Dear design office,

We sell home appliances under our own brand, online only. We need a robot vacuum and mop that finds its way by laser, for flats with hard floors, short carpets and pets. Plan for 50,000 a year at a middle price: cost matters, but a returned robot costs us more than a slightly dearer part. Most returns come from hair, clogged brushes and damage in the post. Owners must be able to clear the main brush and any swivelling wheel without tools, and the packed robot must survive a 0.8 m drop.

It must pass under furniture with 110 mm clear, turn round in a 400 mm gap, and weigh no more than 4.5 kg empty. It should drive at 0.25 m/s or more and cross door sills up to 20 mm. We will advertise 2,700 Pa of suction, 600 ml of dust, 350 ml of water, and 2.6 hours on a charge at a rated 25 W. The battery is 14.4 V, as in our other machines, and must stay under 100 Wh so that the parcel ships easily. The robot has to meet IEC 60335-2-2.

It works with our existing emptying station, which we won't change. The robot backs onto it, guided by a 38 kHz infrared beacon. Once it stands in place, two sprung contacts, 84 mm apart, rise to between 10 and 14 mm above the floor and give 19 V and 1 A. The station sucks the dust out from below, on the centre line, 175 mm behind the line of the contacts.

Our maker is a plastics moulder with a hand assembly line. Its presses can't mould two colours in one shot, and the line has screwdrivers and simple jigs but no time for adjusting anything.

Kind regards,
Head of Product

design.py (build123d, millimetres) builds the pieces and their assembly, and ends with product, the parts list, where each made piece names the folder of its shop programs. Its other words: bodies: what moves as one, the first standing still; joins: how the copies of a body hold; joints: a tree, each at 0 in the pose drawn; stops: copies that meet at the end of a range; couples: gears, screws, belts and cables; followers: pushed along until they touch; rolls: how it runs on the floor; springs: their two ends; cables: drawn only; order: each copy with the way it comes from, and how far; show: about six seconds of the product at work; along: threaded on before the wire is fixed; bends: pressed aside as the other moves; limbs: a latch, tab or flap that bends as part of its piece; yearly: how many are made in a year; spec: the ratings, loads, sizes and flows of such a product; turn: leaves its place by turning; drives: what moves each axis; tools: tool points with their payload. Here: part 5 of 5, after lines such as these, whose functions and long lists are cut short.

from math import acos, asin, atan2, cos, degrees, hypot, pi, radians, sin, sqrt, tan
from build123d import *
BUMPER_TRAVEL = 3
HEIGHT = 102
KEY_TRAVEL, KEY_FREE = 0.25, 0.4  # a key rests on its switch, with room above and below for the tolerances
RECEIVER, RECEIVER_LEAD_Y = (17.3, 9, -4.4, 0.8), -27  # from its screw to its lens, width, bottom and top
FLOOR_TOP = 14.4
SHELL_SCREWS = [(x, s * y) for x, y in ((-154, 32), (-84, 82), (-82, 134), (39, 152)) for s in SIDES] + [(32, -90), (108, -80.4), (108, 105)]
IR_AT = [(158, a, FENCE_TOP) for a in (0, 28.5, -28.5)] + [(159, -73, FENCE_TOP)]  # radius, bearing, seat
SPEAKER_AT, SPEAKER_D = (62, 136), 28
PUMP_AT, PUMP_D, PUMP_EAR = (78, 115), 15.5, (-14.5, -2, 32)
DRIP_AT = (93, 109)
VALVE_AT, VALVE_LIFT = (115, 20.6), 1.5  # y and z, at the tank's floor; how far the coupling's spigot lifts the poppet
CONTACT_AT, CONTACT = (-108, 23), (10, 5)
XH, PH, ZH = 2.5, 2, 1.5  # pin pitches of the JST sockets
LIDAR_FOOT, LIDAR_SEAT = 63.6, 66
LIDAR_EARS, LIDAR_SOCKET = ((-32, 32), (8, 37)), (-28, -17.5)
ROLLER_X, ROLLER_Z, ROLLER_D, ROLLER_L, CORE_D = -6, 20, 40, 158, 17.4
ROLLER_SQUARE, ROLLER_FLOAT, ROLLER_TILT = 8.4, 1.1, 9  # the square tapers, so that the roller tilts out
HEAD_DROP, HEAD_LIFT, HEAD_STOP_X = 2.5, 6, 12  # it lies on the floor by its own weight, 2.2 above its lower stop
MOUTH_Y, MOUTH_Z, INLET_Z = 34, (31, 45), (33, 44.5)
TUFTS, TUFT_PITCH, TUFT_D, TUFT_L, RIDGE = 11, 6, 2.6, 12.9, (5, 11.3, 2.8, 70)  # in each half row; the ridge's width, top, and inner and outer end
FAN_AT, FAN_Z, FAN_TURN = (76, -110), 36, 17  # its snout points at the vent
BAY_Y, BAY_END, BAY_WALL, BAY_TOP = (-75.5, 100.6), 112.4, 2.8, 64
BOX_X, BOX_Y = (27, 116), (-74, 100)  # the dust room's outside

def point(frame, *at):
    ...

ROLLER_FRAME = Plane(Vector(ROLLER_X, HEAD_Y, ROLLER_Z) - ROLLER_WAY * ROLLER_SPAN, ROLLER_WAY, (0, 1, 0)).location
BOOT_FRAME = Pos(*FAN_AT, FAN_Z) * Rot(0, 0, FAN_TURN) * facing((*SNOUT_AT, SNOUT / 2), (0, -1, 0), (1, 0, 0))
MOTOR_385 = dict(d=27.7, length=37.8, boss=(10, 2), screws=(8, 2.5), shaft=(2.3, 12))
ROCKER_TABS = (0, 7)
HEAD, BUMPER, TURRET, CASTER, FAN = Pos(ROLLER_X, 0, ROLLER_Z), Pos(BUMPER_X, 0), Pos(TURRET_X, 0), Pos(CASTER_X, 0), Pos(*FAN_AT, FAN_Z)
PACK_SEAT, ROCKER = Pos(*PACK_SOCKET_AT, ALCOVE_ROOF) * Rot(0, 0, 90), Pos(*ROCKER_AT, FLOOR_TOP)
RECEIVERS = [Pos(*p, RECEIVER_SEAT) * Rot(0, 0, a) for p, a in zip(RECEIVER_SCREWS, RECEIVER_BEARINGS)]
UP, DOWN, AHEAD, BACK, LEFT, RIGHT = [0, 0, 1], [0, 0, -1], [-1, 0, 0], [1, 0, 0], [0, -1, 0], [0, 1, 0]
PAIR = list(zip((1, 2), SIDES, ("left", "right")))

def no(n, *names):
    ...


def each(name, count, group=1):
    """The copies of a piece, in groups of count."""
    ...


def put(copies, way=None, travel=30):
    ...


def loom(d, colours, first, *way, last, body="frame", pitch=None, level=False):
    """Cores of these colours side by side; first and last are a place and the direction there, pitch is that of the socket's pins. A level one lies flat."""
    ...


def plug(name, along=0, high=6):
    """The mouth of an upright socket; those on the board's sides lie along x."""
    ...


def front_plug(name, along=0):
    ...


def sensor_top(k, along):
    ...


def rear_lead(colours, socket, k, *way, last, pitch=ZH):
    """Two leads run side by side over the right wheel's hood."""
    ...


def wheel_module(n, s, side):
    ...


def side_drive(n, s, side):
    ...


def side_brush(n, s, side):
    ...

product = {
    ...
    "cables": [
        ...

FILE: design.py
        # as in the battery's lead, two cores and two contacts share each pole of the power switch
        *loom(1.4, "red red", plug("switch", -2 * XH, 7), (-86, -63, 70.8), (-60, -73.5, 68), (-15, -89.5, 60), (6.5, -93.5, 48), last=(point(ROCKER, ROCKER_TABS[0], 0, 20), DOWN), pitch=XH),
        *loom(1.4, "red red", plug("switch", 2 * XH, 7), (-86, -54.5, 70.8), (-60, -69.5, 68), (-13, -85.5, 61), (13, -93, 50), last=(point(ROCKER, ROCKER_TABS[1], 0, 20), DOWN), pitch=XH),
        *loom(1.2, "red black yellow blue", plug("fan", 0, 7), (-86, -44, 70.3), (-68, -60, 72.5), (-20, -79, 66), (22, -96.5, 63.6), (39, -99, 63.6), (51, -108, 63.6), last=((FAN_AT[0] - 16, FAN_AT[1], FAN_Z + 27.6), BACK), pitch=XH),
        *loom(0.8, "white black", plug("box", 0, 4.2), (-95, -32, 67), (-82, -42, 66), (-64, -59, 69), (-20, -73, 68), (40, -83, 68), (85, -93, 66), (104, -104, 58), (106.8, -108, 40),
              last=((BAY_END - 4.6, CONTACT_AT[0], CONTACT_AT[1] + CONTACT[1] / 2), DOWN)),
        # the receivers' lead is clipped under the shell as far as the box reaches; the rest is free, so that it is plugged with the shell raised
        *loom(0.7, "red blue green black", plug("receivers", 0, 4.2), (-89, -31, 69.5), (-80, -45, 73.5), (-62, -56, 75), (-30, -58, 75), (20, -42, 75), *[(x, RECEIVER_LEAD_Y, 75.5) for x in (55, 70, 100, 130, 140)], (152, -29, 74),
              last=(point(RECEIVERS[0], -7, RECEIVER[1] / 2, -1.5), RIGHT)),
        *loom(0.7, "red green black", (point(RECEIVERS[0], -6, -RECEIVER[1] / 2, -0.2), RIGHT, BACK), (155, -10, 75.5), (155, 10, 75.5), last=(point(RECEIVERS[1], -6, RECEIVER[1] / 2, -0.2), RIGHT)),
        *loom(0.7, "red blue black", front_plug("left front", 3), (-149, -37, 56.5), (-148, -29, 52), (-153, -19, 52.5), (-157.5, -9, 51), last=sensor_top(0, -5.5)),
        *loom(0.7, "red blue black", plug("right flank", -2.5, 4.2), (-115, 69, 70), (-92, 106, 70.5), (-64, 135, 70.5), (-44, 150, 70.8), (-34.5, 156.8, 66), (-37, 156.5, 55), last=sensor_top(3, 5.5)),
        *loom(0.8, "red black white blue", plug("lidar", 0, 4.5), *[(x, LIDAR_SOCKET[1], z) for x, z in ((-89.3, 67), (-86, 65.5), (-83, 62.6))], last=(point(TURRET, *LIDAR_SOCKET, LIDAR_SEAT - 4.2), BACK), pitch=ZH),

        *[lead for k, colour in ((-1, "black"), (1, "red")) for lead in loom(
            1.3, colour, plug("roller", k * XH / 2, 7), (-89, 29 + k, 70), (-86, 38 + k, 66), (-70, 42 + k, 58), (-55, 31 + k, 55), (-40, 28 + k, 54 + k), (-30 + 5 * k, 31, 53 + 3 * k),
            last=(point(ROLLER_FRAME, 0, -k * MOTOR_385["d"] * 0.33, -MOTOR_385["length"] - 4), RIGHT), body="brush head")],
        *rear_lead("red black", "pump", -1, (50, 136, 57), (70, 135, 42), last=((PUMP_AT[0], PUMP_AT[1] + PUMP_D / 2, 30), LEFT), pitch=2 * ZH),
        *rear_lead("white black", "speaker", 0, (48, 139, 53), (60, 136.5, 34), last=((*SPEAKER_AT, FLOOR_TOP + 5), DOWN)),
        *loom(4, "white", ((BAY_END - 9.05, *VALVE_AT), AHEAD), (94, 117.5, 31), (99.5, 119, 54), (89, 118.8, 67), last=((PUMP_AT[0], PUMP_AT[1] + 3.6, FLOOR_TOP + 42), DOWN)),  # water from the tank
        *loom(4, "white", ((PUMP_AT[0], PUMP_AT[1] - 3.6, FLOOR_TOP + 42), UP), (88.5, 110.5, 67), (98.5, 109.5, 55), (93.5, 109, 34), last=((*DRIP_AT, FLOOR_TOP + 7), DOWN)),  # and on to the mop
    ],
    "order": [
        put("Chassis-1"),
        {"group": "caster", "steps": [put("Caster fork-1"), put("Caster stem-1", DOWN, 45), put("Caster wheel-1", DOWN), put("Caster axle-1", LEFT), put("Grip ring-1", UP, 10)]},
        put("@caster", DOWN, 50),
        put(each("Charging pad", 2) + ["Battery socket-1"], DOWN, 45), put(no(1, "Power switch", "Power rocker"), DOWN),
        put(each("Cliff sensor", 4) + no(1, "Speaker", "Pump", "Fan duct"), UP, 70),
        *[put(no(n, "Bumper switch", "Bumper switch lever"), UP, 60) for n in (1, 2)], put(each("Switch screw", 2), UP, 60),
        put(no(1, "Water coupling", "Box contacts"), BACK), put(each("Bumper leaf", 2), AHEAD), put(each("Leaf screw", 2), AHEAD),
        put(each("Duct screw", 2) + ["Pump screw-1", "Fan seal-1"], UP, 60),
        {"group": "roller", "steps": [
            put("Roller core-1"), put("Roller blade-1", UP), put(each("Roller tuft", 2 * TUFTS), BACK), put(each("Roller tuft", 2 * TUFTS, 2), AHEAD),
            put(no(1, "End bearing inner ring", "End bearing outer ring"), LEFT), put("Roller end cap-1", LEFT)]},
        {"group": "roller motor", "steps": [put(no(1, "Roller motor", "Roller motor shaft")), put("Motor pinion-3", RIGHT, 15)]},
        {"group": "roller drive", "steps": [
            put("Roller case-1"), put(no(1, "Drive bearing inner ring", "Drive bearing outer ring"), RIGHT), put("Roller gear pin-1", RIGHT), put("@roller motor", LEFT), put(each("Motor screw", 2, 3), RIGHT),
            put("Roller gear-1", RIGHT), put("Drive gear-1", RIGHT, 40), put("Roller cover-1", RIGHT), put("Roller cover screw-1", RIGHT)]},
        {"group": "head", "steps": [put("Brush housing-1"), put("Mouth seal-1", BACK), put("@roller drive", RIGHT, 60), put(each("Roller case screw", 2), RIGHT)]},
        put("@head", UP, 80), put(each("Pivot clamp", 2), UP, 60), put(each("Clamp screw", 2), UP, 60),
        {"put": ["@roller"], "turn": {"at": [ROLLER_X, ROLLER_L / 2 - 2.5, ROLLER_Z], "axis": BACK, "angle": ROLLER_TILT}, "path": [list(Vector(0, -6.5).rotate(Axis.X, ROLLER_TILT)), [0, 0, -45]]},
        {"group": "guard", "steps": [put("Brush guard-1"), put("Floor lip-1", DOWN)]}, put("@guard", DOWN),
        *[step for side in PAIR for step in side_drive(*side) + wheel_module(*side)],
        put(each("Infrared sensor", len(IR_AT)) + ["Counterweight-1"], UP, 50), put(each("Sensor screw", len(IR_AT)) + each("Weight screw", 2), UP, 50), put(each("Wheel spring", 2), UP),
        {"group": "fan", "steps": [put(no(1, "Fan case", "Fan driver", "Impeller")), *[put(no(n, "Fan mount", "Fan mount sleeve"), UP, 10) for n in (1, 2, 3)], put("Exhaust boot-1", Vector(LEFT).rotate(Axis.Z, FAN_TURN), 15)]},
        put("@fan", UP, 50), put(each("Fan screw", 3), UP, 50),
        {"group": "board", "steps": [put("Main board-1"), *[put(no(n, "Key switch", "Key plunger"), UP, 10) for n in (1, 2)]]},
        put("@board", UP), put("Board shield-1", UP), put(each("Board screw", 4), UP),
        put(no(1, "Lidar base", "Lidar head", "Lidar motor", "Lidar pulley", "Lidar belt"), UP, 60), put(each("Lidar screw", 4), UP, 50),
        put("Rear cover-1", DOWN), put(each("Cover screw", 4, 2), DOWN),
        {"group": "lid", "steps": [put("Dust cover-1"), put("Cover gasket-1", DOWN)]},
        {"group": "tray", "steps": [put("Pre-filter-1"), put("Sponge-1", LEFT)]},
        {"group": "mop", "steps": [put("Mop plate-1"), put(each("Mop magnet", 3), UP), put("Mop cloth-1", DOWN)]},
        {"group": "box", "steps": [
            put("Dust box-1"), put(no(1, "Inlet shoe", "Contact strip"), AHEAD), put(no(1, "Tank valve", "Valve poppet"), AHEAD), put("Inlet flap-1", BACK), put(each("Box magnet", 3), DOWN), put("Box gasket-1", LEFT), put(["Flap seal-1", "Box spring-2"], DOWN), put("Flap-1", DOWN), put("Port cover-1", DOWN),
            put("Tank top-1", UP), put(["Tank cap-1", "Box spring-1"], UP), put("Release button-1", UP), put("Release cover-1", UP), put("Release screw-1", UP),
            put("Filter gasket-1", UP, 50), put("Pleated filter-1", UP, 50), put("@tray", UP, 50), put("@lid", UP), put("Hinge pin-1", LEFT, 15), put("Hinge pin-2", RIGHT, 15), put("@mop", DOWN)]},
        put("@box", BACK, 160),
        {"group": "top", "steps": [
            put("Top shell-1"), put("Turret hood-1", DOWN, 60), put(each("Turret screw", 4), DOWN), put("Turret cap-1", UP),
            put(each("Dock receiver", 2), DOWN), put(each("Receiver screw", 2), DOWN), put(no(1, "Left vent panel", "Right vent panel"), DOWN, 40)]},
        put("@top", UP, 70), put(each("Shell screw", len(SHELL_SCREWS)), UP), put(each("Button", 2), UP), put("Button plate-1", UP), put("Deck-1", UP),
        {"group": "bumper", "steps": [put("Bumper-1"), put(no(1, "Front window", "Rub strip"), AHEAD), put("Left window-1", LEFT), put("Right window-1", RIGHT)]},
        put("@bumper", AHEAD, 60), put("Bumper strip-1", DOWN), put(each("Strip screw", 6), DOWN),
        put("Front cover-1", DOWN), put(each("Cover screw", 4), DOWN),
        put("Battery plug-1", DOWN, 45), put("Battery-1", DOWN, 50), {"group": "hatch", "steps": [put("Battery hatch-1"), put("Battery pad-1", UP)]}, put("@hatch", DOWN), put(each("Hatch screw", 4), DOWN),
        *[step for side in PAIR for step in side_brush(*side)],
    ],
    "show": [
        {"move": {"left key": KEY_TRAVEL}, "seconds": 0.3},
        {"move": {"left key": 0, "lidar": 360, "fan": 720}, "seconds": 0.7},
        {"move": {"roll": 300, "left brush": 1080, "right brush": 1080, "roller": 2160, "brush head": HEAD_LIFT / 2, "lidar": 1800, "fan": 3600}, "seconds": 3, "steady": True},
        {"move": {"roll": 303, "bumper.slide": BUMPER_TRAVEL, "left brush": 1200, "right brush": 1200, "roller": 2400, "lidar": 1980, "fan": 3960}, "seconds": 0.3, "steady": True},
        {"move": {"roll": 150, "bumper.slide": 0, "left brush": 1800, "right brush": 1800, "roller": 3600, "brush head": 0, "lidar": 2880, "fan": 5760}, "seconds": 1.7, "steady": True},
    ],
    "spec": {"size": [350, 350, HEIGHT], "grams": 3800, "volts": 14.4, "watts": 25, "run_hours": 2.6,
             "flows": [{"of": "air", "bar": 0.027, "in": [BOX_X[0] - 6, 0, sum(MOUTH_Z) / 2], "out": list(point(BOOT_FRAME, 0, -10, 5)), "open": {"inlet flap": 70}}]},
}
